**Background**

A small machine builder sells to plants that make rigid gift boxes. Today a worker glues each paper wrap and lays the greyboard or the box shell on it by eye. The builder wants a gluing and vision positioning line: it glues the wraps, finds each one by camera, and a robot arm sets the board or shell on it. It is a mid-priced machine, and about 60 will be built a year.

**Goals**

- Wraps up to 700 x 500 mm, from a pile of up to 1,000 N.
- Boards 250 to 500 mm by 200 to 330 mm, 1 to 3 mm thick, from a stack of 300 N.
- Shells 250 to 300 mm square and up to 80 mm high.
- 12 placements a minute, each within 0.5 mm of its place on the wrap.
- Arm payload 5 kg.
- Each joint pressed home with 250 N at two points.
- 20 litres of hot animal glue, ready 30 minutes after a cold start and never scorched.

**Constraints**

- Floor space 8 x 3 m, height 2.3 m. Every module must pass a door 2 m wide and 2.3 m high.
- Mass under 2.2 t, on a plain, uneven factory floor without foundations.
- The belt hands over to the next machine at 880 mm.
- Supply: 380 V three-phase, 32 A, with a running draw of 13 kW; air at 0.6 MPa.
- Workers load paper, boards and shells by hand, and there is no room for a fence round the arm. It must stop before anyone reaches it (ISO 13855). The conveyor's nips follow EN 619.
- Paper dust, glue splashes and daily washing of the glue parts.
- Board size is changed on site with hand tools.

The designer's answer:

**Three places to reach, one arm**

The arm must reach a board lane, a shell lane and the glued wrap on the belt. Every face it handles lies level, so it needs three moves in space and one turn. A gantry would need about 1 m of travel each way, and its beam would sweep under the cameras. A six-axis arm carries two wrist axes that this work never uses. I take a four-axis SCARA and stand it between the tables and the belt.

Its shoulder is 620 mm from the belt's middle. Links of 400 and 300 mm reach 700 mm, which leaves √(700² − 620²) = 325 mm each way along the belt. A reach of 650 mm would leave only 195. The largest board lies about 570 mm from the shoulder and a 300 mm shell about 510.

The axes, with 5 kg on the gripper:

- **Shoulder.** I estimate 7.9 kg m² with the arm straight. A 400 W servo with a 50:1 strain wave reducer gives 1.27 x 50 x 0.8 = 51 N m rated and 150 peak. At 80 N m the arm speeds up at 10 rad/s², so the 102° swing from board lane to belt takes 0.84 s. Two swings every 5 s average 80 x √(1.68/5) = 46 N m, inside the rating by under a tenth, so the estimated inertia must be confirmed.
- **Elbow.** If the second link's 10 kg (an estimate) and the load all sat at the quill, they would make 15 x 0.3² = 1.35 kg m². The 70 N m peak turns that at 52 rad/s².
- **Quill.** Load, gripper and quill weigh about 7 kg, or 69 N, against 150 N rated. The ball screw spline would run down without power, so its motor has a spring brake. That holds the screw nut only: 69 x 0.02 / (2π) = 0.22 N m can still turn the quill down, so the roll motor needs a brake too.
- **Roll.** 5 kg spread over a 500 x 330 mm board is 0.15 kg m². The 10 N m peak gives 67 rad/s².

Both reducers have their own crossed roller bearings. Arm and load tilt the shoulder's bearing by roughly 100 N m, to be checked against the supplier's rating. The pedestal is a 120 mm square tube with a 6 mm wall, and its own bending under that moment moves the gripper by about 0.01 mm. Arm and pedestal stand on dowels, so a refit keeps the camera calibration.

Four suction cups, 32 mm inside the lip, hold 4 x 804 mm² x 0.06 MPa = 193 N, nearly four times the load's weight. But 5 kg swung at full reach also pull sideways with 5 x 0.7 x √(4.2⁴ + 10²) = 71 N, and at a friction of 0.5 the cups resist with (193 − 49) x 0.5 = 72. They must be larger or the swing slower.

**A thin film, and glue that mustn't scorch**

Spray nozzles would clog with animal glue and fog the cameras. I coat with a 100 mm roller and meter the film with a second roller at a nip of 0.12 mm. The metering roller hangs in two levers that springs lift against knobs, so the film can be changed while it runs. Sprung bronze blades peel the wrap off.

Heating the tank directly would scorch the glue. The liner holds 286 x 178 x 500 mm, or 25 litres, and sits in about 10 litres of water. Three 2 kW heaters lie in the water. Warming 35 kg by 45 K takes 35 x 4.2 x 45 / 6 = 1,100 s, about 18 minutes. Every piece I make for the glue's path is stainless or acetal, apart from the copper strippers and their blades.

A worm screw jack lifts the pile. Paper, table, rods and guides come to about 1,500 N against 2,500 rated, and the worm holds without power.

**Belt, stack and press**

The wrap lies with its glue upward, so suction from below holds it without touching the glue. The three decks have 0.43 m² of open slots. If the fans reach 2 kPa and friction is 0.5, the belt drags with 430 N. The drive gives 60 N m on a 60 mm drum radius, or 1,000 N.

Boards leave the stack from below: two fingers standing 0.8 mm proud push the lowest one under gates set to pass one board. With friction of 0.4 on both faces, a 300 N stack resists with 240 N. The pusher gives 150 N rated and 400 peak. One second in five at 240 N averages 107.

Two 25 mm air cylinders press with 491 mm² x 0.6 MPa = 295 N, about 280 after friction. They stand on a bridge that slides along the belt and is clamped by hand. At full stroke the pads would stand 3 mm below the belt's surface, which leaves 4 mm to squeeze the thinnest board. At 250 N the rubber mounts take 1.7 mm and the bridge's 16 mm rods bow up by as much as 125 x 390³ / (3 x 210,000 x 3,217) = 3.7 mm, so the rods must be stiffer or the pads lower.

**Stopping before a person arrives**

Light curtains would need posts in the floor where workers load. Two safety laser scanners look out under the frames, 60 mm above the floor. With 5 kg the arm needs about 0.50 s to brake; scanner and relay add 0.11. The distance is 1,600 x 0.61 + (1,200 − 0.4 x 60) + 65 = 2,217 mm. The gripper's corner sweeps 849 mm, which makes 3,066, and I set the field to 3,100 round the shoulder. The largest board widens the sweep to 1,000 mm, but it weighs under 0.5 kg. I estimate that the arm then brakes in 0.34 s, so 2,961 mm is enough. The price is that anyone loading by hand pauses the arm.

**What sixty a year allows**

Frames are mostly 50 x 50 x 3 mm box tube in S235, sawn, drilled and welded. Panels are laser-cut and folded DC01. This needs no tooling, and the shapes stay flat or simply bent. The arm's base and links are sand-cast A356 with machined seats, because they must be hollow and stiff. Joint caps are printed in nylon powder. The arm's cover is the one moulded piece: its curved shell has a 3 mm wall and fits its step with 0.4 mm of play. Sixty a year hardly carries that mould, and this is the first cost I would look at again.

Motors, reducers, spline, cylinders, bearings, scanners and controls are bought.

**Leads, assembly and service**

The power supply and most drives sit in the desk; the arm's controller, vision computer, pusher drive and most valves sit in the station. Two heavy plugs on the desk feed the station and the conveyor. A conduit arches from the arm's base to the second link, where posts on the casting carry its gland, so the cover slides up over it with the motors plugged in, once the quill's upper collar and the gripper's hoses and lead are off. The vacuum switch has a coiled lead for the quill's stroke and turn.

The conveyor frames come first, then drums, decks, belt and press bridge. The station bolts on with its pedestal, followed by arm, shell table, hood, gluer and desk. The tank is filled, drained and washed in place through an arch in the gluer's far plate. Pump and stirrer are too tall to pass the arch standing on the tank's lid, so they are unscrewed before the lid comes out.

**Target by target**

The glue rollers' cover and the changes, checks and answers called for here are due before release; the model still lacks the cover and the changes.

- Floor space and height: met, 7.21 x 2.70 m and 2.07 m.
- Door: met; the station, the widest module, is 1.88 m across with its air regulator.
- Mass: estimated at 1.9 t on 26 levelling feet; to be weighed.
- Belt height 880 mm: met.
- Wraps: met; pile table and rollers take 790 x 600 mm.
- Pile: met for load, 1,500 N against 2,500. The 300 mm of lift hold 1,000 N of the largest wraps only above 970 kg/m³; lighter paper needs a longer jack on a lower deck.
- Stack: met for the largest boards; table and pusher bear 300 N. Gates that ended at 250 mm would narrowly miss it, with 0.5 x 0.33 x 0.25 x 700 x 9.81 = 283 N. They end at 320 mm, which holds 300 N of the largest even if board weighs 580 kg/m³ and not 700. Smaller boards weigh less, down to 110 N for a stack of the smallest; whether they may come in lighter stacks is for the buyer to say. Stacks across the table's full width would weigh 600 N or more and are untested.
- Board and shell sizes: met for feeding and gripping. The cups span 226 x 156 mm, and the gripper plate, 220 x 200, fits inside a 250 mm shell.
- Pressing: 280 N each, but not shown on thin work with these rods. The pads suit all boards and shells once the presses are slid inward on their beam. As first set, the pads span 340 mm across the belt; slid to 100 mm apart, they span 150 and fit the smallest board and shell. Both are 80 mm long, because a pad of 300 would miss shorter boards and shells.
- Payload: the drives' peaks carry 5 kg, with the shoulder held to 80 N m, but the cups and its average torque lack margin at full speed; the shoulder's bearing is to be checked.
- 12 a minute: to be tested with boards, missed with shells. Swings and strokes take about 3 s of the 5. It is missed while somebody loads by hand. The shell lane in reach holds two shells at most, or 10 s of work, and a lane loaded from outside the field would run 2.4 m farther out, past the 3 m of floor. The buyer must say whether shells may go slower and the rate for boards be counted between loadings.
- 0.5 mm: to be tested. The board has 0.4 mm of play in its lane, and a camera pixel covers about 0.2 mm.
- Glue: 25 litres, met. The 30 minutes are to be tested, since jelly melts slowly, but the water jacket prevents scorching in the tank. The trough's mat heats directly, and its thermostat's limit must be set and tested.
- Dust and washing: not shown; the trough lifts out, but the cabinets' open vents need filters and the gluer's motors and sensors a splash rating.
- 13 kW: to be measured. The ratings add up to 13.4, but the heaters cycle once the tank is hot.
- ISO 13855: met on paper; the stopping time must be measured on each line. The scanners can't see someone who has climbed onto a table, so the main switch is locked off for that. The presses lie just 0.7 m inside the field, within reach from outside, and need their own guard.
- EN 619: met at the head drum and where the shell belt runs in, since deck and table top end under 4 mm from them. Met at the tail drum and the return roller next to it, whose nips can be reached from below the side plates: a fixed bar of 30 x 15 mm stands in each, square to the belt and about 4 mm from belt and roller. Missed at the glue rollers, which stay open. They need an interlocked cover that leaves the film's knobs outside. How it clears the suckers and the glue hose, opens for washing and stops the rollers has to be worked out, and the rollers' run-down must be measured.
- Change of size: met with hex keys and knobs. The outer shell and board lanes only store work, beyond the arm's reach.
- Price: not costed.

design.py (build123d, millimetres) builds the pieces and their assembly, and ends with product, the parts list, where each made piece names the folder of its shop programs. Part 1 of 7:

FILE: design.py
"""Gluing and vision positioning line for rigid boxes, with a four-axis SCARA arm.

X runs along the belt, Y across it from the belt's middle, Z up from the floor. Each module gives its sizes, its
pieces, and then the order in which they are fitted.
"""
import math
from contextlib import contextmanager
from functools import cache

from build123d import *


UP, DOWN, RIGHT, LEFT, BACK, FRONT = (0, 0, 1), (0, 0, -1), (1, 0, 0), (-1, 0, 0), (0, 1, 0), (0, -1, 0)
CUT = Mode.SUBTRACT
PITCH = {3: 0.5, 4: 0.7, 5: 0.8, 6: 1, 8: 1.25, 10: 1.5, 12: 1.75, 16: 2}
CLEAR = {3: 3.4, 4: 4.5, 5: 5.5, 6: 6.6, 8: 9, 10: 11, 12: 13.5, 16: 17.5}
SLOT_M6 = 7.2  # the least that the laser cuts in plate of 10
TUBE, TUBE_WALL = 50, 3  # the box tube of all frames
PANEL, DOOR_SHEET = 2, 1.5
EDGE_BREAK = 0.3  # on the cut edges that a hand meets
BELT_TOP = 880

S235, DC01, C45, STAINLESS = "mild steel S235", "steel DC01", "steel C45", "stainless steel 304"
ALU, A356, PA12 = "aluminium 6061-T6", "aluminium A356", "PA12"
WHITE, ARM_WHITE, DARK = "#e2e2e7 paint", "#eceef2 paint", "#1b2130 paint"
BLACK, ZINC, BRIGHT, ANODISED = "blackened steel", "zinc steel", "steel", "aluminium"


# ---------------------------------------------------------------- Features

def spot(point, way=UP):
    """A place whose Z points along way."""
    return Location(Plane(point, x_dir=BACK if abs(way[0]) > 0.99 else Vector(RIGHT) - Vector(way) * way[0], z_dir=way))


def spots(frame, points, way=UP):
    return [frame * spot(p, way) for p in points]


def grid(xs, ys, zs):
    """Every point of three lists, or single values, of coordinates."""
    xs, ys, zs = ([v] if isinstance(v, (int, float)) else v for v in (xs, ys, zs))
    return [(x, y, z) for x in xs for y in ys for z in zs]


def both(size, middle=0):
    return [middle - size, middle + size]


def row(count, pitch, middle=0):
    return [middle + pitch * (k - (count - 1) / 2) for k in range(count)]


def ring(circle, angles, z, x=0):
    """Points on a bolt circle: so many, evenly spaced, or at the angles listed."""
    angles = [360 * (k + 0.5) / angles for k in range(angles)] if isinstance(angles, int) else angles
    return [(x + u, v, z) for u, v in (polar(circle / 2, a) for a in angles)]


def block(xs, ys, zs, mode=Mode.ADD, r=0):
    """A block between two values of each coordinate; r rounds its upright edges."""
    with BuildSketch(Plane.XY.offset(min(zs))) as outline:
        with Locations((sum(xs) / 2, sum(ys) / 2)):
            size = abs(xs[1] - xs[0]), abs(ys[1] - ys[0])
            RectangleRounded(*size, r) if r else Rectangle(*size)
    extrude(outline.sketch, abs(zs[1] - zs[0]), mode=mode)


def pegs(d, points, length, way=UP, mode=Mode.ADD):
    """Cylinders that stand on the points and point along way."""
    with Locations(*[spot(p, way) for p in points]):
        Cylinder(d / 2, length, align=(Align.CENTER, Align.CENTER, Align.MIN), mode=mode)


def disc(d, z0, z1, x=0, mode=Mode.ADD):
    pegs(d, [(x, 0, min(z0, z1))], abs(z1 - z0), mode=mode)


def holes(d, points, depth, way=UP):
    """Holes into a face that looks along way."""
    pegs(d, points, depth, tuple(-v for v in way), CUT)


def tapped(d, points, depth, way=UP, pitch=None):
    """Blind threads, with the tap drill's hole running on three pitches to its point."""
    pitch = pitch or PITCH[d]
    core, bottom = (d - pitch) / 2, depth + 3 * pitch
    with BuildPart() as hole:
        turned([(0, 0), (d / 2, 0), (d / 2, -depth), (core, -depth), (core, -bottom), (0, -bottom - core * math.tan(math.radians(31)))])
    with Locations(*[spot(p, way) for p in points]):
        add(hole.part, mode=CUT)


def slots(length, width, points, depth, angle=0, way=UP):
    """Round-ended slots into a face that looks along way."""
    with BuildSketch(*[Plane(spot(p, way)) for p in points]) as outline:
        SlotOverall(length, width, rotation=angle)
    extrude(outline.sketch, -depth, mode=CUT)


def shape(points, plane=Plane.XY):
    """A polygon; a third value rounds that corner."""
    with BuildSketch() as outline:
        with BuildLine():
            Polyline(*[p[:2] for p in points], close=True)
        make_face()
        for r in {p[2] for p in points if len(p) > 2}:
            corners = [p[:2] for p in points if p[2:] == (r,)]
            fillet([v for v in outline.vertices() if any(math.dist((v.X, v.Y), c) < 1e-6 for c in corners)], r)
    return plane * outline.sketch


def prism(points, length, plane=Plane.XY, mode=Mode.ADD):
    extrude(shape(points, plane), length, dir=plane.z_dir, mode=mode)


def turned(profile, mode=Mode.ADD):
    """A profile of (radius, z), revolved about Z."""
    revolve(shape(profile, Plane.XZ), Axis.Z, mode=mode)


def hexagon(flats, z0, z1, mode=Mode.ADD):
    prism([polar(flats / math.sqrt(3), 60 * k) for k in range(6)], z1 - z0, Plane.XY.offset(z0), mode)


def folded(line, t, span, plane):
    """Sheet of thickness t, folded with an inside radius of t. line is its outer face in the plane, with the metal
    to the left; span is its extent along the plane's normal."""
    ways = [(Vector(*b) - Vector(*a)).normalized() for a, b in zip(line, line[1:])]
    outer, inner = [], []
    for k, point in enumerate(line):
        a, b = ways[max(k - 1, 0)], ways[min(k, len(ways) - 1)]
        shifted = Vector(*point) + Vector(-a.Y - b.Y, a.X + b.X) * (t / (1 + a.dot(b)))
        turn = a.cross(b).Z
        radii = ((), ()) if abs(turn) < 1e-9 else ((2 * t,), (t,)) if turn > 0 else ((t,), (2 * t,))
        outer.append((*point, *radii[0]))
        inner.append((shifted.X, shifted.Y, *radii[1]))
    prism(outer + inner[::-1], span[1] - span[0], plane.offset(span[0]))


def pan(length, width, depth, t):
    """A sheet on z = 0 with four edges folded up; its corners stay open."""
    folded([(-width / 2, depth), (-width / 2, 0), (width / 2, 0), (width / 2, depth)], t, both(length / 2 - 2 * t - 0.3), Plane.YZ)
    folded([(-length / 2, depth), (-length / 2, 0), (length / 2, 0), (length / 2, depth)], t, both(width / 2 - 2 * t - 0.3), Plane.XZ)


def box_tube(length, width=TUBE, height=TUBE, wall=TUBE_WALL):
    """Box tube along X, about the origin."""
    with BuildSketch(Plane.YZ) as section:
        RectangleRounded(width, height, wall + 1)
        RectangleRounded(width - 2 * wall, height - 2 * wall, 1, mode=CUT)
    extrude(section.sketch, length / 2, both=True)


def lobes(r0, x1, r1, z=0, x0=0):
    """Two circles on the X axis and their tangents: the plan of a link or a belt."""
    lean = math.degrees(math.acos((r0 - r1) / (x1 - x0)))
    (u0, v0), (u1, v1) = polar(r0, lean), polar(r1, lean)
    with BuildSketch(Plane.XY.offset(z)) as outline:
        with BuildLine():
            ThreePointArc((x0 + u0, v0), (x0 - r0, 0), (x0 + u0, -v0))
            Line((x0 + u0, -v0), (x1 + u1, -v1))
            ThreePointArc((x1 + u1, -v1), (x1 + r1, 0), (x1 + u1, v1))
            Line((x1 + u1, v1), (x0 + u0, v0))
        make_face()
    return outline.sketch


def rim(part, z):
    """The outer edges of the flat faces at height z."""
    return [e for f in part.faces().filter_by(Plane.XY) if abs(f.center().Z - z) < 1e-4 for e in f.outer_wire().edges()]


def break_edges(sheet, t):
    """Chamfers the cut edges of a sheet or a tube's wall, t thick, on both sides; round holes, which their parts cover, stay square."""
    normals = {}
    for face in sheet.faces():
        for edge in face.edges():
            normals.setdefault(edge, []).append(face.normal_at(edge @ 0.5))
    chamfer([e for e, n in normals.items() if abs(n[0].dot(n[-1])) < 0.01 and abs(e.length - t) > 0.01 and not e.is_closed], EDGE_BREAK)


# ---------------------------------------------------------------- Parts list and order of assembly

PIECES, AT, BODIES, JOINS, ORDER = {}, {}, {"frame": []}, [], [[]]
JOINTS, COUPLES, DRIVES, CABLES, SPRINGS = [], [], [], [], []


def made(name, material, finish, **more):
    PIECES[name] = {"folder": name.lower().replace(" ", "_"), "material": material, "finish": finish, **more}
    return name


def bought(name, sold_as, grams=None, finish=None, **more):
    PIECES[name] = {"bought": sold_as, **({"grams": grams} if grams else {}), **({"finish": finish} if finish else {}), **more}
    return name


def threads(d, points, depth, way=UP, pitch=None, male=False):
    """Threads that run from the points into a face that looks along way."""
    return [{"male": male, "d": d, "pitch": pitch or PITCH[d], "from": list(p), "to": list(Vector(p) - Vector(way) * depth)} for p in points]


def place(name, *places, body="frame"):
    """Copies of a piece on a body; gives their names."""
    taken = AT.setdefault(name, [])
    copies = [f"{name}-{len(taken) + k + 1}" for k in range(len(places))]
    taken.extend(places)
    BODIES.setdefault(body, []).extend(copies)
    return copies


def where(copy):
    name, _, number = copy.rpartition("-")
    return AT[name][int(number) - 1]


def turned_way(frame, way):
    return [round(v, 6) for v in (frame * Pos(way)).position - frame.position]


def step(copies, way=UP, travel=100, then=(), **more):
    """then: the further moves that lead out of a cabinet."""
    way_in = {"path": [list(Vector(way) * travel), *map(list, then)]} if then else {"from": list(way), "travel": travel}
    ORDER[-1].append({"put": list(copies), **way_in, **more})
    return copies


def put(name, *places, body="frame", way=None, travel=100, **more):
    """Places copies and fits them: from way, or each along its own Z."""
    copies, sides = place(name, *places, body=body), {}
    for copy in copies:
        sides.setdefault(tuple(way or turned_way(where(copy), UP)), []).append(copy)
    for side, alike in sides.items():
        step(alike, side, travel, **more)
    return copies


@contextmanager
def aside(name, way=UP, travel=400, **more):
    """What is built on the bench and then fitted as one."""
    ORDER.append([])
    yield
    steps = ORDER.pop()
    ORDER[-1].append({"group": name, "steps": steps})
    step(["@" + name], way, travel, **more)


@contextmanager
def riding_on(body):
    """What is fitted here, and names no body of its own, moves with this body."""
    first = len(BODIES["frame"])
    yield
    BODIES.setdefault(body, []).extend(BODIES["frame"][first:])
    del BODIES["frame"][first:]


def join(how, some, others):
    """Each of some to each of the others."""
    JOINS.extend([a, b, how] for a in some for b in others)


def join_each(how, some, others):
    JOINS.extend([a, b, how] for a, b in zip(some, others))


def joint(name, kind, on, frame, way=UP, travel=None, **more):
    """A joint at the frame's origin that moves the body of the same name."""
    JOINTS.append({"name": name, "type": kind, "on": on, "moves": name, "at": list(frame.position), "axis": turned_way(frame, way),
                   **({"range": list(travel)} if travel else {}), **more})


def drive(name, by, rated, peak, speed, **more):
    DRIVES.append({"joint": name, "by": list(by), "rated": rated, "peak": peak, "speed": speed, **more})


def via(body, frame, point, way):
    return [body, list((frame * Pos(point)).position), turned_way(frame, Vector(way).normalized())]


def cable(d, finish, *through):
    CABLES.append({"d": d, "finish": finish, "through": list(through)})


def run(d, *points, frame=Location(), body="frame"):
    """Straight legs from point to point, with bends of four diameters between them."""
    points, through = [Vector(p) for p in points], []
    for k, (a, b) in enumerate(zip(points, points[1:])):
        leg, first, last = b - a, k == 0, k == len(points) - 2
        bend = leg.normalized() * min(4 * d, leg.length * (0.95 if first or last else 0.49))
        through += [via(body, frame, p, leg) for p in (a if first else a + bend, b if last else b - bend)]
    return through


def lead(d, finish, *points, frame=Location(), body="frame"):
    cable(d, finish, *run(d, *points, frame=frame, body=body))


# ---------------------------------------------------------------- Standard fasteners; those on the arm and the drives are set with thread lock

CAP_HEAD = {3: (5.5, 2.5), 4: (7, 3), 5: (8.5, 4), 6: (10, 5), 8: (13, 6), 10: (16, 8), 12: (18, 10)}  # ISO 4762: head, key
BUTTON_HEAD = {3: (5.7, 1.65, 2), 4: (7.6, 2.2, 2.5), 5: (9.5, 2.75, 3), 6: (10.5, 3.3, 4)}  # ISO 7380: head, height, key
THIN_NUT = {6: (10, 3.2), 8: (13, 4), 10: (16, 5), 12: (18, 6), 16: (24, 8), 20: (30, 10)}  # ISO 4035: flats, height
WASHER = {6: (6.4, 12, 1.6), 8: (8.4, 16, 1.6)}  # ISO 7089: bore, outside, thickness
RIVET_NUT = {4: (6.1, 10.5, 4), 5: (7.1, 11.5, 4), 6: (9.1, 14, 5), 8: (11.1, 16, 6)}  # flush type: hole, length, plain part


@cache
def make_cap_screw(d, length):
    head, key = CAP_HEAD[d]
    with BuildPart() as screw:
        disc(d, -length, 0)
        disc(head, 0, d)
        hexagon(key, 0.45 * d, d, CUT)
    return screw.part


@cache
def make_button_screw(d, length):
    head, height, key = BUTTON_HEAD[d]
    with BuildPart() as screw:
        turned([(0, -length), (d / 2, -length), (d / 2, 0), (head / 2, 0), (head / 2, 0.2 * height), (0.42 * head, 0.6 * height), (0.62 * key, height), (0, height)])
        hexagon(key, 0.3 * height, height, CUT)
    return screw.part


@cache
def make_set_screw(d, length):
    with BuildPart() as screw:
        disc(d, -length, 0)
        hexagon(d / 2, -0.4 * min(length, 1.2 * d), 0, CUT)
    return screw.part


@cache
def make_thin_nut(d):
    flats, height = THIN_NUT[d]
    with BuildPart() as nut:
        hexagon(flats, 0, height)
        disc(d, 0, height, mode=CUT)
    return nut.part


@cache
def make_full_nut():
    with BuildPart() as nut:  # ISO 4032 M10
        hexagon(16, 0, 8.4)
        disc(10, 0, 8.4, mode=CUT)
    return nut.part


@cache
def make_rivet_nut(d):
    hole, length, plain = RIVET_NUT[d]
    with BuildPart() as nut:  # without the bulge that setting raises behind the wall
        turned([(d / 2 + 0.3, 0), (hole / 2, 0), (hole / 2, -length), (d / 2, -length), (d / 2, -plain), (d / 2 + 0.3, -plain)])
    return nut.part


def nut_holes(seats, wall=TUBE_WALL):
    """seats: (thread, points, the way that their face looks) of a piece's rivet nuts."""
    for d, points, way in seats:
        holes(RIVET_NUT[d][0], points, wall, way)


def rivet_nuts(hosts, seats):
    for d, points, way in seats:
        _, length, plain = RIVET_NUT[d]
        name = bought(f"Rivet nut M{d}", f"flush blind rivet nut M{d}, steel", round(0.7 * d - 1.5, 1), ZINC, threads=threads(d, [(0, 0, -plain)], length - plain))
        copies = put(name, *[at for host in hosts for at in spots(where(host), points, way)], travel=length + 2)
        join_each("crimp", copies, [host for host in hosts for _ in points])


@cache
def make_ring(bore, outside, height):
    with BuildPart() as washer:
        disc(outside, 0, height)
        disc(bore, 0, height, mode=CUT)
    return washer.part


def screws(d, length, places, body="frame", then=()):
    return put(bought(f"Screw M{d}x{length}", f"ISO4762 M{d}x{length}"), *places, body=body, travel=length + 2, then=then)


def button_screws(d, length, places, body="frame", then=()):
    return put(bought(f"Button screw M{d}x{length}", f"ISO7380 M{d}x{length}"), *places, body=body, travel=length + 2, then=then)


def washers(d, places, travel=5, then=()):
    """Gives the places of the screws that bear on them."""
    put(bought(f"Washer M{d}", f"ISO7089 M{d}"), *places, travel=travel, then=then)
    return [at * Pos(0, 0, WASHER[d][2]) for at in places]


def end_washers(d, places, body="frame", travel=10, then=()):
    """Wide washers; gives the places of the screws that bear on them."""
    put(bought(f"End washer M{d}", f"shaft end washer M{d}, {3 * d + 3} x 1.5", 2, ZINC), *places, body=body, travel=travel, then=then)
    return [at * Pos(0, 0, 1.5) for at in places]


DOWEL, DOWEL_TIGHT, DOWEL_FREE = (8, 20), 7.99, 8.02  # ISO 2338; the reamed holes that it is pressed into and slips into


@cache
def make_dowel():
    d, length = DOWEL
    with BuildPart() as pin:
        turned([(0, 0), (d / 2 - 0.8, 0), (d / 2, 0.8), (d / 2, length - 0.8), (d / 2 - 0.8, length), (0, length)])
    return pin.part


def dowels(places, host):
    join("press", put(bought("Dowel", "ISO2338 {}x{}".format(*DOWEL)), *places, travel=DOWEL[1]), host)


def set_screws(d, length, places, body="frame"):
    return put(bought(f"Set screw M{d}x{length}", f"ISO4026 M{d}x{length}"), *places, body=body, travel=length + 2)


def full_nuts(places, body, travel):
    put(bought("Full nut M10", "ISO4032 M10"), *places, body=body, travel=travel)


def nuts(d, places, body="frame", travel=30, pitch=None, then=()):
    size = f"M{d}x{pitch}" if pitch else f"M{d}"
    return put(bought(f"Nut {size}", f"ISO4035 {size}"), *places, body=body, travel=travel, then=then)


# ================================================================ Parts that the modules share

ALONG_Y, UPRIGHT = Rot(0, 0, 90), Rot(0, -90, 0)  # turns for a bar that is built along X
FLIP = Rot(180, 0, 0)
FRAME_Z = 120  # the underside of all frames
LOW_RAIL = FRAME_Z + TUBE / 2
HALF = TUBE / 2


def wall_frame(point, outward):
    """A place on an upright wall: Z points out of it and Y up."""
    return Location(Plane(point, x_dir=Vector(UP).cross(Vector(outward)), z_dir=outward))


def flat(points, z):
    return [(p[0], p[1], z) for p in points]


def end_threads(d, length, offsets, depth):
    """Blind threads in both ends of a bar along X; offsets are (y, z)."""
    for side in (-1, 1):
        tapped(d, [(side * length / 2, y, z) for y, z in offsets], depth, (side, 0, 0))


def flat_bar(length, width, height):
    block(both(length / 2), both(width / 2), both(height / 2))


def round_bar(length, d):
    pegs(d, [(-length / 2, 0, 0)], length, RIGHT)


@cache
def make_plain_tube(length, side=TUBE):
    with BuildPart() as tube:
        box_tube(length, side, side)
        holes(5, [(0, 0, side / 2)], TUBE_WALL)  # vent
    return tube.part


@cache
def make_sunk_screw(d, length):
    head = 1.12 * d
    with BuildPart() as screw:
        turned([(0, -length), (d / 2, -length), (d / 2, d / 2 - head), (head, 0), (0, 0)])
        hexagon(0.62 * d, -0.4 * d, 0, CUT)
    return screw.part


def sunk_screws(d, length, places, body="frame"):
    return put(bought(f"Sunk screw M{d}x{length}", f"ISO10642 M{d}x{length}"), *places, body=body, travel=length + 2)


@cache
def make_flange_screw():
    with BuildPart() as screw:  # DIN 6921 M12 x 25
        turned([(0, -25), (6, -25), (6, 0), (13.3, 0), (13.3, 1.8), (8, 4), (0, 4)])
        hexagon(16, 2, 11.5)
    return screw.part


def countersinks(d, points, depth):
    holes(CLEAR[d], points, depth)
    with Locations(*points):
        Cone(CLEAR[d] / 2, 1.12 * d, 1.12 * d - CLEAR[d] / 2, align=(Align.CENTER, Align.CENTER, Align.MAX), mode=CUT)


def joining_holes(xs, side):
    """In a tube along X: for M10 in the wall that meets its neighbour, and for the spanner in the other."""
    holes(CLEAR[10], grid(xs, side * HALF, 0), TUBE_WALL, (0, side, 0))
    holes(25, grid(xs, -side * HALF, 0), TUBE_WALL, (0, -side, 0))


def joining_bolts(points, way):
    """Screws and nuts through the two walls that meet at the points."""
    screws(10, 16, spots(Pos(Vector(way) * TUBE_WALL), points, way), then=[Vector(way) * TUBE])
    full_nuts(spots(Pos(Vector(way) * -TUBE_WALL), points, tuple(-v for v in way)), "frame", TUBE + 10)


# ---------------------------------------------------------------- Earth studs
STUD_LENGTH, EARTH_STUDS = 16, {}


@cache
def make_earth_stud():
    with BuildPart() as stud:  # stud, ring lug and nut in one
        turned([(0, 0), (9, 0), (9, 2), (6, 2), (6, 4), (3, 4), (3, STUD_LENGTH), (0, STUD_LENGTH)])
        hexagon(10, 4, 9)
    return stud.part


def earth_stud(name, at, host, then=()):
    EARTH_STUDS[name] = at * Pos(0, 0, STUD_LENGTH)
    join("weld", put(bought("Earth stud", "earthing weld stud M6 x 16 with a flange of 18, plain steel, with ring lug and nut", 10, BRIGHT, material=S235), at, travel=20, then=then), host)


# ---------------------------------------------------------------- Levelling feet
FOOT_THREAD, FOOT_TOP, WELD_NUT = 16, 152, 13


@cache
def make_foot():
    with BuildPart() as foot:
        turned([(0, 0), (42, 0), (42, 7), (16, 22), (11, 24), (0, 24)])
        hexagon(19, 24, 36)
        disc(FOOT_THREAD, 36, FOOT_TOP)
    return foot.part


@cache
def make_weld_nut():
    with BuildPart() as nut:
        hexagon(24, 0, WELD_NUT)
        disc(FOOT_THREAD, 0, WELD_NUT, mode=CUT)
    return nut.part


def weld_nuts(points, onto):
    name = bought("Weld nut", "weld nut DIN 929 M16, plain steel", 30, BRIGHT, material=S235, threads=threads(FOOT_THREAD, [(0, 0, WELD_NUT)], WELD_NUT))
    join_each("weld", put(name, *spots(Pos(), points, DOWN), travel=20), onto)


def feet(points):
    name = bought("Foot", "levelling foot M16 x 120, pad 84", 420, ZINC, threads=threads(FOOT_THREAD, [(0, 0, FOOT_TOP)], FOOT_TOP - 36, male=True))
    with aside(f"feet {len(AT.get(name, []))}", DOWN, 60):
        put(name, *[Pos(x, y, 0) for x, y, _ in points])
        nuts(FOOT_THREAD, [Pos(x, y, z - WELD_NUT - THIN_NUT[FOOT_THREAD][1]) for x, y, z in points], travel=70)


# ---------------------------------------------------------------- Doors: face on z = 0, flanges inward, Y up
DOOR_DEPTH, DOOR_GAP, PIVOT_EDGE, PIVOT_DEPTH = 25, 4, 26, 12
BUSH_D, BUSH_FLANGE, BUSH_LENGTH = 8, 3.5, 6.5  # a door sits on its lower bush, and has 1 of play under the upper
DOOR_MAGNET, MAGNET_AT, DOOR_STOP, LOCK_SQUARE = (20, 25), (38, 28), (100, 50, 4), 8
BOLT_D, BOLT_EDGE, BOLT_THROW, BOLT_KNOB, BOLT_SCREWS = 8, 14, 12, 58, (25, 75)  # the shoot bolt inside the first leaf of a pair
LOCK_EDGE, LOCK_THREAD, LOCK_BARREL, LOCK_HEIGHT = 46, 20, 18, 110
VENT, VENT_PITCH, VENT_ROWS, VENT_Z = (36, 12), (66, 30), 5, 135  # VENT_Z: the middle row over the door's lower edge
# width, height, the side of the pivots; the lock's height, reach and distance from the edge; slots in a row
DOORS = {"Left belt door": (491.5, 622, 1, None, 6), "Right belt door": (491.5, 622, -1, (-10, DOOR_DEPTH, LOCK_EDGE), 6), "End belt door": (692, 622, -1, (-10, TUBE, LOCK_EDGE), 8),
         "Left front door": (774, 547, 1, None, 0), "Right front door": (774, 547, -1, (0, DOOR_DEPTH, LOCK_EDGE), 0),
         "Near side door": (594, 547, 1, None, 0), "Far side door": (594, 547, -1, (-20, DOOR_DEPTH, LOCK_EDGE), 0), "Desk door": (748, 799, -1, (25, TUBE, 64), 0)}
# Each copy swings until it meets a post, the edge of its panel or, in the corner between station and conveyor, another door.
DOOR_OPENS = {"Left belt door": (92, 139.5), "Right belt door": (139.5, 139.5), "End belt door": (139.5,), "Left front door": (136,), "Right front door": (136,),
              "Near side door": (136,), "Far side door": (105,), "Desk door": (136,)}


def door_points(name):
    """The lower and upper pivot, on the flanges' outer faces, and the lock."""
    width, height, side, lock, _ = DOORS[name]
    return grid(side * (width / 2 - PIVOT_EDGE), both(height / 2), PIVOT_DEPTH), lock and (-side * (width / 2 - lock[2]), lock[0], 0)


def bolt_point(name):
    """Where the shoot bolt leaves the lower flange."""
    width, height, side, _, _ = DOORS[name]
    return -side * (width / 2 - BOLT_EDGE), -height / 2, PIVOT_DEPTH


@cache
def make_door(name):
    width, height, _, _, count = DOORS[name]
    pivots, lock = door_points(name)
    with BuildPart() as door:
        pan(width, height, DOOR_DEPTH, DOOR_SHEET)
        for pivot, way in zip(pivots, (FRONT, BACK)):
            holes(BUSH_D + 0.3, [pivot], DOOR_SHEET, way)
        if lock:
            holes(LOCK_THREAD + 0.5, [lock], DOOR_SHEET, DOWN)
        else:
            holes(BOLT_D + 1, [bolt_point(name)], DOOR_SHEET, FRONT)
            holes(CLEAR[4], grid(-width / 2, [y - height / 2 for y in BOLT_SCREWS], PIVOT_DEPTH), DOOR_SHEET, LEFT)
        if count:
            levels = row(VENT_ROWS, VENT_PITCH[1], VENT_Z - height / 2)
            slots(*VENT, [(x, y, DOOR_SHEET) for k, y in enumerate(levels) for x in row(count - k % 2, VENT_PITCH[0])], DOOR_SHEET)
        break_edges(door, DOOR_SHEET)
    return door.part


@cache
def make_pivot_bush():
    bore, r = CLEAR[5] / 2, BUSH_D / 2
    with BuildPart() as bush:
        turned([(bore, 0), (7, 0), (7, BUSH_FLANGE), (r, BUSH_FLANGE), (r, BUSH_LENGTH), (bore, BUSH_LENGTH)])
    return bush.part


@cache
def make_door_lock():
    with BuildPart() as lock:
        with BuildSketch():
            SlotOverall(LOCK_HEIGHT, 30, rotation=90)
        extrude(amount=-9, taper=12)
        holes(14, [(0, -34, -9)], 1.5, DOWN)
        disc(LOCK_THREAD, 0, LOCK_BARREL)
        disc(14.06, -9, LOCK_BARREL, mode=CUT)
        holes(17.1, [(0, 0, -9)], 3, DOWN)
    return lock.part


@cache
def make_lock_spindle(reach):
    collar = LOCK_BARREL + 0.04
    with BuildPart() as spindle:
        turned([(0, -9), (8.5, -9), (8.5, -6), (7, -6), (7, collar), (8.5, collar), (8.5, collar + 2), (7, collar + 2), (7, reach + 0.2), (0, reach + 0.2)])
        block(both(LOCK_SQUARE / 2), both(LOCK_SQUARE / 2), (reach, reach + 3))
        block(both(1.5), both(5), (-9, -4), CUT)  # for the key
        holes(5, [(0, 0, reach + 3)], 12)
    return spindle.part


@cache
def make_lock_cam():
    with BuildPart() as cam:
        extrude(lobes(11, LOCK_EDGE + 12, 8), 3)
        block(both(LOCK_SQUARE / 2 + 0.25), both(LOCK_SQUARE / 2 + 0.25), (0, 3), CUT)
    return cam.part


@cache
def make_door_stop():
    length, height, thick = DOOR_STOP
    with BuildPart() as stop:
        prism([(-length / 2, 0), (length / 2, 0), (length / 2, height, 8), (-length / 2, height, 8)], thick)
        holes(CLEAR[6], [(*MAGNET_AT, thick)], thick)
    return stop.part


@cache
def make_door_magnet():
    with BuildPart() as magnet:
        disc(DOOR_MAGNET[0], -DOOR_MAGNET[1], 0)
        holes(6, [(0, 0, 0)], 9)
    return magnet.part


@cache
def make_bolt_case():
    with BuildPart() as case:  # the origin lies on the bolt's axis, at the door's lower edge
        block((DOOR_SHEET - BOLT_EDGE, 9), (10, 90), both(8))
        holes(BOLT_D + 0.1, [(0, 90, 0)], 80, BACK)
        slots(BOLT_THROW + 4.1, 4.1, [(0, BOLT_KNOB + BOLT_THROW / 2, 8)], 8, 90)
        holes(4, grid(DOOR_SHEET - BOLT_EDGE, BOLT_SCREWS, 0), 7.5, LEFT)
    return case.part


@cache
def make_shoot_bolt():
    with BuildPart() as bolt:
        pegs(BOLT_D, [(0, -BOLT_THROW, 0)], 84, BACK)
        pegs(4, [(0, BOLT_KNOB, 0)], 10)
        pegs(12, [(0, BOLT_KNOB, 10)], 10)
    return bolt.part


def door_frame(point, outward):
    return wall_frame(point, tuple(-v for v in outward))


def stop_place(name, point, outward):
    """On the sill: behind the meeting edges of a pair, or the free edge of a single door."""
    width, height, side, lock, _ = DOORS[name]
    return door_frame(point, outward) * Pos(-side * (width / 2 + (-60 if lock else DOOR_GAP / 2)), -height / 2 - DOOR_GAP, DOOR_SHEET + DOOR_MAGNET[1])


def weld_door_stop(name, point, outward, sill):
    join("weld", put(made("Door stop", S235, WHITE), stop_place(name, point, outward), way=UP, travel=30), sill)


def hang_door(name, point, outward, lock_finish="black plastic", then=(), from_pivots=()):
    """A door in its opening. It turns on two brass bushes, which the pivot screws draw tight to the frame.
    The first leaf of a pair is bolted to the sill from inside, and the second leaf's cam catches behind it, so only the key opens either."""
    opening, (pivots, lock), side = door_frame(point, outward), door_points(name), DOORS[name][2]
    frame, number = opening * Pos(0, BUSH_FLANGE - DOOR_GAP, 0), len(AT.get(name, [])) + 1
    body = f"{name.lower()} {number}"
    if not lock:
        seat = stop_place(name, point, outward) * Pos(*MAGNET_AT, 0)
        put(bought("Door magnet", "deep pot magnet 20 x 25, M6, 135 N", 55, "nickel", material="neodymium magnet", threads=threads(6, [(0, 0, 0)], 9)), seat, way=outward, travel=40)
        screws(6, 12, [seat * Pos(0, 0, DOOR_STOP[2])], then=[(0, 0, 100)])
    seats = [opening * spot(p, way) * Pos(0, 0, -DOOR_GAP) for p, way in zip(pivots, (BACK, FRONT))]
    with aside(body, outward, 40):
        with riding_on(body):
            door = put(made(name, DC01, WHITE), frame)
            if name == "Desk door":
                earth_stud(name, frame * Pos(pivots[0][0] + 50, pivots[0][1] + 100, DOOR_SHEET), door)
        for seat in seats:
            put(made("Pivot bush", "brass C360", "brass"), seat, way=turned_way(seat, DOWN), travel=10)
    screws(5, 16, [seat * Pos(0, 0, BUSH_LENGTH) for seat in seats], then=from_pivots)
    joint(body, "hinge", "frame", frame * Pos(pivots[0]), (0, -side, 0), (0, DOOR_OPENS[name][number - 1]), holds_by="hand",
          after={f"{body} lock": 90} if lock else {f"{body} bolt": BOLT_THROW})
    if lock:
        fit_lock(DOORS[name][3][1], lock_finish, frame * Pos(lock), body, then)
    else:
        fit_shoot_bolt(frame * Pos(bolt_point(name)), body)


def fit_shoot_bolt(at, door):
    unit, body, wall = "shoot bolt 8 with a detent at both ends", f"{door} bolt", DOOR_SHEET - BOLT_EDGE
    parts = place(bought("Bolt case", unit, 70, ZINC, threads=threads(4, grid(wall, BOLT_SCREWS, 0), 7.5, LEFT)), at, body=door)
    parts += place(bought("Shoot bolt", unit, 40, ZINC), at, body=body)
    step(parts, UP, 80, [Vector(turned_way(at, LEFT)) * -30, Vector(turned_way(at, UP)) * 50, Vector(turned_way(at, LEFT)) * 150])
    button_screws(4, 8, spots(at, grid(-BOLT_EDGE, BOLT_SCREWS, 0), LEFT), door)
    joint(body, "slide", door, at, BACK, (0, BOLT_THROW), holds_by=parts)


def fit_lock(reach, finish, at, door, then):
    unit, body = "quarter-turn cabinet lock, double-bit key, with end stops and a friction seal", f"{door} lock"
    parts = place(bought(f"{finish.split()[0].title()} lock", unit, 70, finish, threads=threads(LOCK_THREAD, [(0, 0, LOCK_BARREL)], LOCK_BARREL, pitch=1.5, male=True)), at, body=door)
    parts += place(bought(f"Lock spindle {reach}", unit, 15 + reach, "chrome", threads=threads(5, [(0, 0, reach + 3)], 12)), at, body=body)
    step(parts, turned_way(at, DOWN), 60)
    nuts(LOCK_THREAD, [at * Pos(0, 0, DOOR_SHEET)], door, reach + 2, 1.5, then)
    with riding_on(body):
        put(made("Lock cam", S235, ZINC), at * Pos(0, 0, reach + 0.2), travel=14, then=then)
        screws(5, 12, end_washers(5, [at * Pos(0, 0, reach + 3.2)], travel=12, then=then), then=then)
    joint(body, "hinge", door, at, UP, (0, 90), holds_by=parts)


# ---------------------------------------------------------------- Grommets
WIDE_WAY, MIDDLE_WAY, NARROW_WAY = 70, 40, 24  # holes for cables and hoses


@cache
def make_grommet(hole, sheet):
    bore, groove, lip = hole / 2 - 3, hole / 2, hole / 2 + min(1.5, hole / 16)
    with BuildPart() as grommet:
        turned([(bore, -2), (groove, -2), (lip, 0), (groove, 0), (groove, sheet), (lip, sheet), (groove, sheet + 2), (bore, sheet + 2)])
    return grommet.part


def grommets(hole, sheet, frame, points, body="frame"):
    """The sheet lies on the frame's z = 0."""
    put(bought(f"Grommet {hole} x {sheet}", f"open grommet for a hole of {hole} in sheet of {sheet}", hole // 6, "black rubber", material="rubber"), *spots(frame, points), body=body, travel=sheet + 5)


# ---------------------------------------------------------------- Flange bearings UCFL205, shafts and keys
SHAFT, BEARING_BOLTS, BEARING_EAR, BEARING_HEIGHT, BEARING_BOSS = 25, grid(both(49.5), 0, 13), 13, 36, 34
KEY, KEYWAY_DEPTH, KEYED_PLAY = (8, 7, 4), 3.3, 0.02  # DIN 6885: width, height, depth in the shaft; depth in the hub


@cache
def make_bearing_housing():
    with BuildPart() as housing:
        extrude(lobes(BEARING_BOSS, BEARING_BOLTS[1][0], 15.5), BEARING_EAR)
        mirror(about=Plane.YZ)
        turned([(0, 0), (BEARING_BOSS, 0), (31, 27), (0, 27)])
        turned([(0, 0), (17.05, 0), (17.05, 11), (21.05, 15), (17.05, 19), (17.05, 27), (0, 27)], CUT)
        holes(16, BEARING_BOLTS, BEARING_EAR)  # M12 screws leave 2 each way to set the roller
    return housing.part


@cache
def make_bearing_insert():
    with BuildPart() as insert:
        turned([(SHAFT / 2 + 0.01, 2), (17, 2), (17, 11), (21, 15), (17, 19), (17, BEARING_HEIGHT), (SHAFT / 2 + 0.01, BEARING_HEIGHT)])
        holes(6, [(0, 17, 31)], 8, BACK)
    return insert.part


def slip_bearing(frame, body, way):
    """A flange bearing with its foot on the frame's z = 0."""
    unit = "flange bearing UCFL205"
    parts = place(bought("Bearing housing", unit, 480, "dark grey paint"), frame)
    parts += place(bought("Bearing insert", unit, 150, BRIGHT, threads=threads(6, [(0, 17, 31)], 4.4, BACK)), frame, body=body)
    step(parts, turned_way(frame, way), 130)


def flange_screws(frame):
    put(bought("Flange screw", "hexagon flange screw DIN 6921 M12 x 25", 42, BLACK, threads=threads(12, [(0, 0, 0)], 25, male=True)), *spots(frame, BEARING_BOLTS), travel=27)


def lock_bearing(frame, body):
    set_screws(6, 6, [frame * spot((0, SHAFT / 2 + 6, 31), BACK)], body)


def keyseat(y, length):
    """In a shaft along Y, facing +X."""
    slots(length, KEY[0], [(SHAFT / 2, y, 0)], KEY[2], way=RIGHT)


@cache
def make_key(length):
    with BuildPart() as key:
        with BuildSketch():
            SlotOverall(length - 0.04, KEY[0] - 0.02)
        extrude(amount=KEY[1])
    return key.part


def fit_key(frame, y, length, body):
    put(bought(f"Key {length}", f"parallel key DIN 6885 A 8 x 7 x {length}", length // 2, BRIGHT), frame * spot((SHAFT / 2 - KEY[2], y, 0), RIGHT), body=body, travel=10)


def keyway(z0, z1):
    disc(SHAFT + KEYED_PLAY, z0, z1, mode=CUT)
    block((0, SHAFT / 2 + KEYWAY_DEPTH), both(KEY[0] / 2), (z0, z1), CUT)


@cache
def make_hollow_shaft(length):
    """A gearbox's output, along Z from its mounting side."""
    with BuildPart() as shaft:
        turned([(0, 0), (20, 0), (20, 20), (32, 20), (32, length - 20), (20, length - 20), (20, length), (0, length)])
        keyway(0, length)
    return shaft.part


def hollow_shaft_room(length):
    turned([(0, 0), (20.05, 0), (20.05, 19.95), (33, 19.95), (33, length - 19.95), (20.05, length - 19.95), (20.05, length), (0, length)], CUT)


ROLLER_DISC = 10
AXLE_STUB, AXLE_PITCH, AXLE_FLATS, AXLE_BORE = (12, 11), 1, 10, 5.5  # a motor roller's lead leaves by a hollow stub M12 x 1, whose flats take the torque


@cache
def make_roller_shell(d, wall, length):
    with BuildPart() as shell:
        pegs(d, [(0, -length / 2, 0)], length, BACK)
        holes(d - 2 * wall, [(0, length / 2, 0)], length, BACK)
    return shell.part


@cache
def make_roller_disc(bore, shaft=SHAFT):
    with BuildPart() as plate:
        disc(bore - 0.3, 0, ROLLER_DISC)  # its rim is dressed to the tube at fitting; a jig centres the shaft
        disc(shaft + 0.3, 0, ROLLER_DISC, mode=CUT)
    return plate.part


@cache
def make_roller_axle(length, motor=False):
    """Of a bought roller, along X."""
    d, reach = AXLE_STUB
    with BuildPart() as axle:
        round_bar(length, 15)
        pegs(30, [(-length / 2 + 24, 0, 0)], length - 48, RIGHT)
        holes(8, [(-length / 2, 0, 0)], 18, LEFT)
        if motor:
            pegs(d, [(length / 2, 0, 0)], reach, RIGHT)
            for side in (-1, 1):
                block((length / 2, length / 2 + reach), both(d), (side * (AXLE_FLATS / 2 - 0.1), side * d), CUT)
            holes(AXLE_BORE, [(length / 2 + reach, 0, 0)], 40, RIGHT)
        else:
            holes(8, [(length / 2, 0, 0)], 18, RIGHT)
    return axle.part


@cache
def make_roller_tube(d, length):
    with BuildPart() as tube:
        round_bar(length - 20, d)
        holes(15.1, [(length / 2, 0, 0)], length, RIGHT)
        holes(d - 4, [(length / 2 - 23.9, 0, 0)], length - 47.8, RIGHT)
    return tube.part


def fit_roller(name, unit, length, grams, frame, body, axis=RIGHT, motor=False):
    d, reach = AXLE_STUB
    right = threads(d, [(length / 2 + reach, 0, 0)], reach, RIGHT, AXLE_PITCH, male=True) if motor else threads(8, [(length / 2, 0, 0)], 18, RIGHT)
    ends = right + threads(8, [(-length / 2, 0, 0)], 18, LEFT)
    parts = place(bought(f"{name} axle", unit, grams[0], BRIGHT, threads=ends), frame) + place(bought(f"{name} tube", unit, grams[1], ZINC), frame, body=body)
    joint(body, "hinge", "frame", frame, axis)
    return step(parts, BACK if motor else UP)


# ---------------------------------------------------------------- Air cylinders ISO 6432, bore 25, with non-rotating rods
NOSE_THREAD, CYLINDER_ROD, ROD_PITCH, STANDARD_OUT = 22, 10, 1.25, 50  # the last: from the shoulder to the end of a standard rod


@cache
def make_cylinder_barrel(stroke):
    """Nose down; z = 0 is the shoulder that it is mounted by."""
    top = stroke + 100
    with BuildPart() as barrel:
        turned([(0, -22), (NOSE_THREAD / 2, -22), (NOSE_THREAD / 2, 0), (16, 0), (16, 34), (13.5, 36), (13.5, top - 26), (14.5, top - 25), (14.5, top), (0, top)])
        disc(25, 36, stroke + 56, mode=CUT)
        hexagon(12.1, -22, 36, CUT)
        pegs(12, grid(0, 10, (20, top - 13)), 22, BACK)  # push-in throttles
    return barrel.part


@cache
def make_cylinder_rod(stroke, out):
    """Drawn in; its thread ends so far below the barrel's shoulder."""
    with BuildPart() as rod:
        disc(24.9, stroke + 36, stroke + 56)
        hexagon(12, -out + 22, stroke + 36)
        disc(CYLINDER_ROD, -out, -out + 22)
    return rod.part


@cache
def make_ring_nut():
    with BuildPart() as nut:
        hexagon(27, 0, 6)
        disc(NOSE_THREAD, 0, 6, mode=CUT)
    return nut.part


def ring_nuts(places, body="frame", travel=30, then=()):
    put(bought("Ring nut", "panel nut M22 x 1.5", 8, ZINC, threads=threads(NOSE_THREAD, [(0, 0, 6)], 6, pitch=1.5)), *places, body=body, travel=travel, then=then)


def fit_cylinder(stroke, out, frame, thick, on, body):
    unit = f"air cylinder ISO 6432 25 x {stroke}, non-rotating rod lengthened by {out - STANDARD_OUT}, reed switches"
    parts = place(bought(f"Cylinder {stroke} barrel", unit, 180 + stroke // 2, ANODISED, threads=threads(NOSE_THREAD, [(0, 0, 0)], 22, pitch=1.5, male=True)), frame, body=on)
    parts += place(bought(f"Cylinder {stroke} rod", unit, 110 + stroke, "chrome", threads=threads(CYLINDER_ROD, [(0, 0, -out + 22)], 22, pitch=ROD_PITCH, male=True)), frame, body=body)
    step(parts, UP, out + 5)
    ring_nuts([frame * Pos(0, 0, -thick) * FLIP], on, out)
    joint(body, "slide", on, frame, DOWN, (0, stroke))
    drive(body, parts, 280, 290, 300)


# ---------------------------------------------------------------- Buttons, 22 mm to IEC 60947, knobs and sensors
BUTTONS = {"Green button": "#12805c plastic", "Red button": "#a01c1c plastic", "Black button": "black plastic", "White button": "white plastic",
           "Amber lamp": "#e0961e plastic", "Stop button": "#c0221e plastic"}
BUTTON_HOLE, BUTTON_TAIL, CONTACT_BLOCK = 22.5, 16, (40, 30, 41)
BUTTON_DEPTH = PANEL + CONTACT_BLOCK[2]
CELL_SEAT = 12


@cache
def make_button(mushroom):
    with BuildPart() as button:
        head = [(10, 8), (10, 14), (20, 14), (20, 20), (12, 25), (0, 26)] if mushroom else [(11.5, 8), (11.5, 11), (0, 12)]
        turned([(0, -BUTTON_TAIL), (10, -BUTTON_TAIL), (10, -14), (NOSE_THREAD / 2, -14), (NOSE_THREAD / 2, 0), (15, 0), (14.5, 8), *head])
    return button.part


@cache
def make_contact_block():
    length, width, depth = CONTACT_BLOCK
    with BuildPart() as contacts:  # collar and contacts in one
        block(both(length / 2), both(width / 2), (0, depth), r=3)
        disc(NOSE_THREAD, 0, BUTTON_TAIL, mode=CUT)
    return contacts.part


def fit_buttons(frame, layout, thick, then=()):
    """layout: (name, x, y) on the frame's z = 0."""
    for name, finish in BUTTONS.items():
        if places := [frame * Pos(x, y, 0) for kind, x, y in layout if kind == name]:
            sold_as = "emergency stop button 22 mm, two openers" if name == "Stop button" else f"{name.lower()} 22 mm, 24 V"
            put(bought(name, sold_as, 35, finish, threads=threads(NOSE_THREAD, [(0, 0, 0)], 14, pitch=1.5, male=True)), *places, travel=26)
    put(bought("Contact block", "fixing collar 22 mm with contact blocks or lamp holder", 35, "dark grey plastic", threads=threads(NOSE_THREAD, [(0, 0, 0)], BUTTON_TAIL, DOWN, 1.5)),
        *[frame * Pos(x, y, -thick) * FLIP for _, x, y in layout], travel=BUTTON_TAIL - thick + 1, then=then)


@cache
def make_knob(length):
    """A star knob on an M10 stud; its tip is at z = 0."""
    with BuildPart() as knob:
        disc(10, 0, length)
        disc(20, length, length + 14)
        disc(44, length + 14, length + 28)
        pegs(14, ring(50, 6, length + 14), 14, mode=CUT)
    return knob.part


def fit_knobs(length, places):
    return put(bought(f"Knob {length}", f"star knob DIN 6336 M10 x {length}", 40 + length // 2, "black plastic", threads=threads(10, [(0, 0, length)], length, male=True)), *places, travel=length)


@cache
def make_photocell():
    with BuildPart() as cell:
        block(both(16), both(6), (0, 17), r=1.5)
        pegs(8, [(0, 0, 12)], 7, FRONT)
        holes(CLEAR[3], grid(both(12.5), 0, 17), 17)
        holes(6, grid(both(12.5), 0, 17), 17 - CELL_SEAT)
    return cell.part


def fit_photocell(frame, body="frame"):
    put(bought("Photocell", "laser photocell 24 V PNP, range 1.2 m, taught to contrast or distance", 20, "black plastic"), frame, body=body, travel=20)
    screws(3, 20, spots(frame, grid(both(12.5), 0, CELL_SEAT)), body, then=[Vector(turned_way(frame, UP)) * 10])


# ---------------------------------------------------------------- Safety scanners, which guard the arm
# They hang head down and look out under the frames, one to the front and one to the back. Their fields overlap, and reach from
# the cabinets out to GUARD_FIELD round J1's axis, as ISO 13855 asks. The shims that level each beam are left out
SCAN_Z, GUARD_FIELD = FRAME_Z / 2, 3100
SCANNER_WIDTH, SCANNER_WINDOW = 112, (68, 84)  # the window's diameters
SCANNER_CASE, SCANNER_BEAM, SCANNER_HEIGHT = 75, 95, 125  # from its base
SCANNER_PLUG, SCANNER_BOLTS, SCANNER_THREAD = (0, 76, 35), grid(both(35), both(35), 0), 8
SCANNER_PLATE, SCANNER_PLATE_THICK = 130, 5
SCANNER_OFFSET = HALF + SCANNER_PLATE / 2  # from the middle of the tube that carries it


@cache
def make_scanner_plate():
    with BuildPart() as plate:
        block(both(SCANNER_PLATE / 2), both(SCANNER_PLATE / 2), (-SCANNER_PLATE_THICK, 0), r=4)
        holes(CLEAR[5], SCANNER_BOLTS, SCANNER_PLATE_THICK)
    return plate.part


@cache
def make_safety_scanner():
    """It stands on z = 0 and looks toward -Y; the plug lies in its blind quarter."""
    half, lid = SCANNER_WIDTH / 2, 2 * SCANNER_BEAM - SCANNER_CASE
    neck, head = (d / 2 for d in SCANNER_WINDOW)
    with BuildPart() as scanner:
        block(both(half), both(half), (0, SCANNER_CASE), r=12)
        turned([(0, SCANNER_CASE), (neck, SCANNER_CASE), (head, lid), (head, SCANNER_HEIGHT, 6), (0, SCANNER_HEIGHT)])
        pegs(15, [SCANNER_PLUG], SCANNER_PLUG[1] - half, FRONT)  # keyed plug M12, 8 poles, to IEC 61076-2-101
        holes(5, SCANNER_BOLTS, SCANNER_THREAD, DOWN)
    return scanner.part


def scanner_seat(x, y, looks):
    return Location(Plane((x, y, SCAN_Z + SCANNER_BEAM), x_dir=Vector(DOWN).cross(Vector(looks)), z_dir=DOWN))


def weld_scanner_plate(seat, tube):
    join("weld", put(made("Scanner plate", S235, WHITE), seat, way=UP), tube)  # MIG fillet


def fit_scanner(seat):
    """It is slid under its plate from inside the cabinet."""
    sold_as = f"safety laser scanner 24 V 7 W, type 3, PL d, 275 degrees, range 3.5 m at a resolution of 50, 90 ms, two safe outputs; field set to {GUARD_FIELD} round J1"
    name = bought("Safety scanner", sold_as, 1150, "black paint", threads=threads(5, SCANNER_BOLTS, SCANNER_THREAD, DOWN))
    way_out = [(0, 0, 250), (0, -900, 0)]
    put(name, seat, way=FRONT, travel=150, then=way_out)
    screws(5, 12, spots(seat, flat(SCANNER_BOLTS, -SCANNER_PLATE_THICK), DOWN), then=way_out)

# ---------------------------------------------------------------- Bought controls, each on two M4 screws
# what it is, size, grams, finish
UNITS = {"Main breaker": ("circuit breaker 32 A, 3-pole and neutral", (72, 90, 75), 450, "white plastic"),
         "Contactor": ("contactor 3-pole 32 A with mirror contact, coil 24 V", (60, 90, 95), 500, "dark grey plastic"),
         "Safety relay": ("two-channel safety relay 24 V, 20 ms, with two pairs of inputs, monitored reset, instant and delayed contacts", (68, 100, 115), 420, "#e0c020 plastic"),
         "Power supply": ("power supply 380 V to 24 V 20 A, fused", (85, 125, 128), 1500, ANODISED), "Branch fuses": ("electronic fuses 24 V, eight of 2 to 6 A", (90, 90, 75), 250, "grey plastic"),
         "PLC": ("PLC, 32 inputs, 24 outputs, Ethernet", (180, 90, 85), 800, "dark grey plastic"), "Heat controller": ("temperature controller with three-phase 25 A solid-state relay", (72, 90, 90), 450, "black plastic"),
         "Belt drive": ("servo drive 380 V 1.5 kW, safe torque off", (90, 170, 180), 2200, "dark grey plastic"), "Pusher drive": ("servo drive 220 V 400 W, safe torque off", (50, 170, 160), 1100, "dark grey plastic"),
         "Gluer inverter": ("inverter 380 V 0.75 kW with brake output, safe torque off", (80, 170, 140), 1300, "black plastic"),
         "Terminal row": ("terminal row, 48 ways with earth bar", (440, 50, 50), 900, "grey plastic"),
         "Branch breakers": ("row of circuit breakers, five 3-pole and three 1-pole, 6 to 16 A", (324, 90, 75), 2100, "white plastic"),
         "Motor starters": ("row of six motor starters 380 V with overload trips, coils 24 V", (270, 90, 95), 2400, "dark grey plastic"),
         "Arm controller": ("four-axis arm controller 220 V 1.7 kVA, protective stop, safe torque off, dynamic brakes", (355, 200, 130), 6500, "light grey paint"),
         "Vision computer": ("vision computer 24 V with two PoE ports and light driver", (240, 180, 80), 3200, "black paint"),
         "Station inputs": ("Ethernet station 24 V with switch, 16 inputs and 16 outputs", (110, 90, 70), 350, "dark grey plastic"),
         "Roller driver": ("motor roller driver 24 V 4 A", (45, 90, 60), 150, "black plastic"),
         "Valve island": ("valve island 24 V, three 5/2 valves, two vacuum valves and a dump valve", (170, 90, 70), 1200, ANODISED),
         "Feeder valves": ("valve island 24 V with bus node and 8 inputs, two 5/2 valves, a blast valve and an ejector", (130, 90, 70), 800, ANODISED),
         "Station terminals": ("terminal box, 32 ways with earth bar", (200, 70, 50), 600, "grey plastic"), "Belt terminals": ("terminal box, 6 plugs with earth bar", (50, 160, 50), 400, "grey plastic")}
TWINS = {"Second contactor": "Contactor", "Pile inverter": "Gluer inverter", "Guard relay": "Safety relay"}  # second copies of the same unit
UNITS.update({twin: UNITS[name] for twin, name in TWINS.items()})
UNIT_EAR = 14


def unit_screws(name, x=0, y=0, z=2):
    return grid(x, both(UNITS[name][1][1] / 2 + UNIT_EAR / 2, y), z)


def terminals(name, side, x=0, y=0):
    """Along the upper (1) or lower (-1) step of a unit."""
    length, width, height = UNITS[name][1]
    count = min(int(length / 12) - 1, 10)
    return grid(row(count, length // (count + 1), x), y + side * round(0.42 * width), height - 16)


@cache
def make_unit(name):
    length, width, height = UNITS[name][1]
    with BuildPart() as unit:
        block(both(length / 2), both(width / 2 + UNIT_EAR), (0, 2))
        block(both(length / 2), both(width / 2), (2, height), r=2)
        for side in (-1, 1):  # steps with the terminals
            block(both(length / 2), (side * width / 2, side * 0.3 * width), (height - 16, height), CUT)
        holes(5, terminals(name, 1) + terminals(name, -1), 4)
        holes(CLEAR[4], unit_screws(name), 2)
    return unit.part


TERMINAL = {}  # by unit and side: the place of each terminal


def fit_units(frame, layout, screw=8):
    for name, (x, y) in layout.items():
        sold_as, _, grams, finish = UNITS[name]
        TERMINAL[name] = {side: [frame * Pos(p) for p in terminals(name, side, x, y)] for side in (1, -1)}
        put(bought(TWINS.get(name, name), sold_as, grams, finish), frame * Pos(x, y, 0), travel=20)
    button_screws(4, screw, spots(frame, [p for name, at in layout.items() for p in unit_screws(name, *at)]))


# ================================================================ SCARA arm

ARM_AT = (-780, -620, 1020)  # J1's axis, at the underside of the base
LINK1, LINK2 = 400, 300
J1_POSE, J2_POSE = -90, -22  # from the middle of each range
J1_RANGE, J2_RANGE, QUILL_UP, QUILL_DOWN = 130, 145, 85, 115
DRAFT = 2
# J1, J2 and J3 meet a buffered stop 3 degrees or 3 mm past each end of their range. An axis is mastered by running it slowly onto its stop,
# and J4 by a square on the quill's flat
STOP_PIN, J1_PIN_X, J2_PIN_X, PIN_BOSS, J1_STOP_ANGLE, J1_STOP_Z = (22, 25), 95, 257, 16, 144.5, 240

# ---------------------------------------------------------------- Servos, 60 flange to IEC 60072
SERVO_FLANGE, SERVO_PILOT, SERVO_BOLTS, SERVO_EAR = 60, 50, 70, 7
SERVO_SHAFT, SERVO_SHOULDER, SERVO_BRAKE, SERVO_ENCODER = 30, 6, 34, 24
SERVOS = {400: (95, 14, 5, 5), 200: (72, 11, 4, 4)}  # watts: case length, shaft, key, end thread
SERVO_SEAT = 14  # from the flange to the face of a reducer


def servo_shell(z0, z1):
    block(both(SERVO_FLANGE / 2), both(SERVO_FLANGE / 2), (z0, z1), r=5)
    start = max(z0, SERVO_EAR)
    for x, y, _ in ring(SERVO_BOLTS, 4, 0):
        block(both(12, x * 1.27), both(12, y * 1.27), (start, z1), CUT, r=5)


@cache
def make_servo_stator(watts):
    (length, shaft), pilot = SERVOS[watts][:2], (SERVO_PILOT - 0.03) / 2
    with BuildPart() as stator:
        servo_shell(0, length)
        turned([(0, -3), (pilot - 0.5, -3), (pilot, -2.5), (pilot, 0), (0, 0)])
        disc(31, 14, length - 12, mode=CUT)
        disc(shaft + 4.06, -3, length, mode=CUT)
        holes(CLEAR[5], ring(SERVO_BOLTS, 4, SERVO_EAR), SERVO_EAR)
        block(both(10), (SERVO_FLANGE / 2, SERVO_FLANGE / 2 + 9), (length - 24, length - 6), r=2)  # keyed power socket, for an angled plug
    return stator.part


@cache
def make_servo_rotor(watts):
    length, shaft, key, end = SERVOS[watts]
    with BuildPart() as rotor:
        disc(shaft - 0.02, -SERVO_SHAFT, 0)
        disc(shaft + 4, -SERVO_SHOULDER, length - 1)
        disc(30, 15, length - 13)
        block((0, shaft / 2 + 0.4 * key), both(key / 2 - 0.01), (-SERVO_SHAFT + 2, -SERVO_SHOULDER - 4))  # key to DIN 6885
        holes(end, [(0, 0, -SERVO_SHAFT)], 14, DOWN)
    return rotor.part


@cache
def make_servo_brake():
    with BuildPart() as brake:
        servo_shell(SERVO_EAR, SERVO_EAR + SERVO_BRAKE)
        turned([(10, SERVO_EAR), (22, SERVO_EAR), (22, SERVO_EAR + 6), (10, SERVO_EAR + 6)], CUT)
    return brake.part


@cache
def make_servo_encoder():
    with BuildPart() as encoder:
        disc(50, 0, SERVO_ENCODER)
        fillet(rim(encoder, SERVO_ENCODER), 4)
        disc(44, 0, SERVO_ENCODER - 10, mode=CUT)
        block(both(8), (22, 34), (5, 17), r=2)  # keyed signal socket
    return encoder.part


@cache
def make_end_washer(d):
    return make_ring(d + 0.3, 3 * d + 3, 1.5)


def fit_servo(watts, frame, body, rotor_body, brake=False):
    """Stands a servo on a face, shaft first, and gives its stator and rotor."""
    length, _, _, end = SERVOS[watts]
    kind = f"Servo {watts} W" + " braked" * brake
    unit = f"AC servo motor {watts} W 220 V 3000 rpm (5000 at most), shaft seal, 17-bit absolute encoder" + ", 24 V spring brake" * brake
    parts = place(bought(f"{kind} stator", unit, 750 if watts == 400 else 520, "black paint"), frame, body=body)
    parts += place(bought(f"{kind} rotor", unit, 380 if watts == 400 else 240, BRIGHT, threads=threads(end, [(0, 0, -SERVO_SHAFT)], 14, DOWN)), frame, body=rotor_body)
    if brake:
        parts += place(bought(f"{kind} brake", unit, 400, "dark grey paint"), frame * Pos(0, 0, length - SERVO_EAR), body=body)
    parts += place(bought(f"{kind} encoder", unit, 70, "black plastic"), frame * Pos(0, 0, length + SERVO_BRAKE * brake), body=body)
    step(parts, turned_way(frame, UP), 60)
    return parts[:2]


def end_screw(d, frame, body):
    """Screw and washer that hold a hub on the end of a shaft."""
    (button_screws if d == 4 else screws)(d, 12, end_washers(d, [frame], body), body)


def keyed_bore(shaft, key, z0, z1):
    disc(shaft, z0, z1, mode=CUT)
    block((0, shaft / 2 + 0.4 * key + 0.3), both(key / 2), (z0, z1), CUT)


# ---------------------------------------------------------------- Strain wave reducers with crossed roller bearings
# size: flange, its thickness, its bolt circle, screw, pilot, housing, flexspline, output, its bolt circle, length, servo
REDUCERS = {32: (138, 12, 125, 4, 100, 113, 82, 90, 72, 48, 400), 25: (107, 12, 96, 3, 80, 86, 63, 70, 56, 44, 200)}
FLANGE_SCREWS, OUTPUT_SCREWS, REDUCER_PILOT = 12, 16, 3
SEAL_CORD, SEAL_GROOVE, SEAL_CORNER = 1.5, (2.1, 1.15), 2.1  # the last: the chamfer that squeezes a ring round a pilot
GENERATOR_END = SERVO_SHAFT - SERVO_SEAT + 0.5


def seal_bores(size):
    """The O-rings at the circular spline and at the output."""
    return REDUCERS[size][4] + 4, REDUCERS[size][8] - 16


def seal_groove(bore, z0, z1):
    r0, r1 = both(SEAL_GROOVE[0] / 2, (bore + SEAL_CORD) / 2)
    turned([(r0, z0), (r1, z0), (r1, z1), (r0, z1)], CUT)


@cache
def make_circular_spline(size):
    flange, thick, circle, screw, pilot, housing, flex, output, _, length, _ = REDUCERS[size]
    race = length - 11
    with BuildPart() as spline:
        turned([(flex / 2, -REDUCER_PILOT + 0.2), (pilot / 2 - 0.5, -REDUCER_PILOT + 0.2), (pilot / 2 - 0.02, -REDUCER_PILOT + 0.7), (pilot / 2 - 0.02, 0),
                (flange / 2, 0), (flange / 2, thick), (housing / 2, thick),
                (housing / 2, length - 5), (output / 2 + 0.02, length - 5), (output / 2 + 0.02, race + 4), (output / 2 + 4.05, race), (output / 2 + 0.02, race - 4),
                (output / 2 + 0.02, 15), (flex / 2, 15)])
        holes(CLEAR[screw] if size == 32 else screw, ring(circle, FLANGE_SCREWS, thick), thick)
        seal_groove(seal_bores(size)[0], 0, SEAL_GROOVE[1])
    return spline.part


@cache
def make_flexspline(size):
    _, _, _, screw, _, _, flex, output, circle, length, _ = REDUCERS[size]
    race, floor, r = length - 11, 26, output / 2 - 0.02
    with BuildPart() as cup:
        turned([(flex / 2 - 1, 0), (flex / 2 - 0.1, 0), (flex / 2 - 0.1, floor + 1), (r, floor + 1), (r, race - 4), (r + 4, race), (r, race + 4), (r, length - 0.5), (r - 0.5, length),
                (14, length), (14, floor + 5), (0, floor + 5), (0, floor), (flex / 2 - 1, floor)])
        holes(screw, ring(circle, OUTPUT_SCREWS, length), 12)
        seal_groove(seal_bores(size)[1], length - SEAL_GROOVE[1], length)
    return cup.part
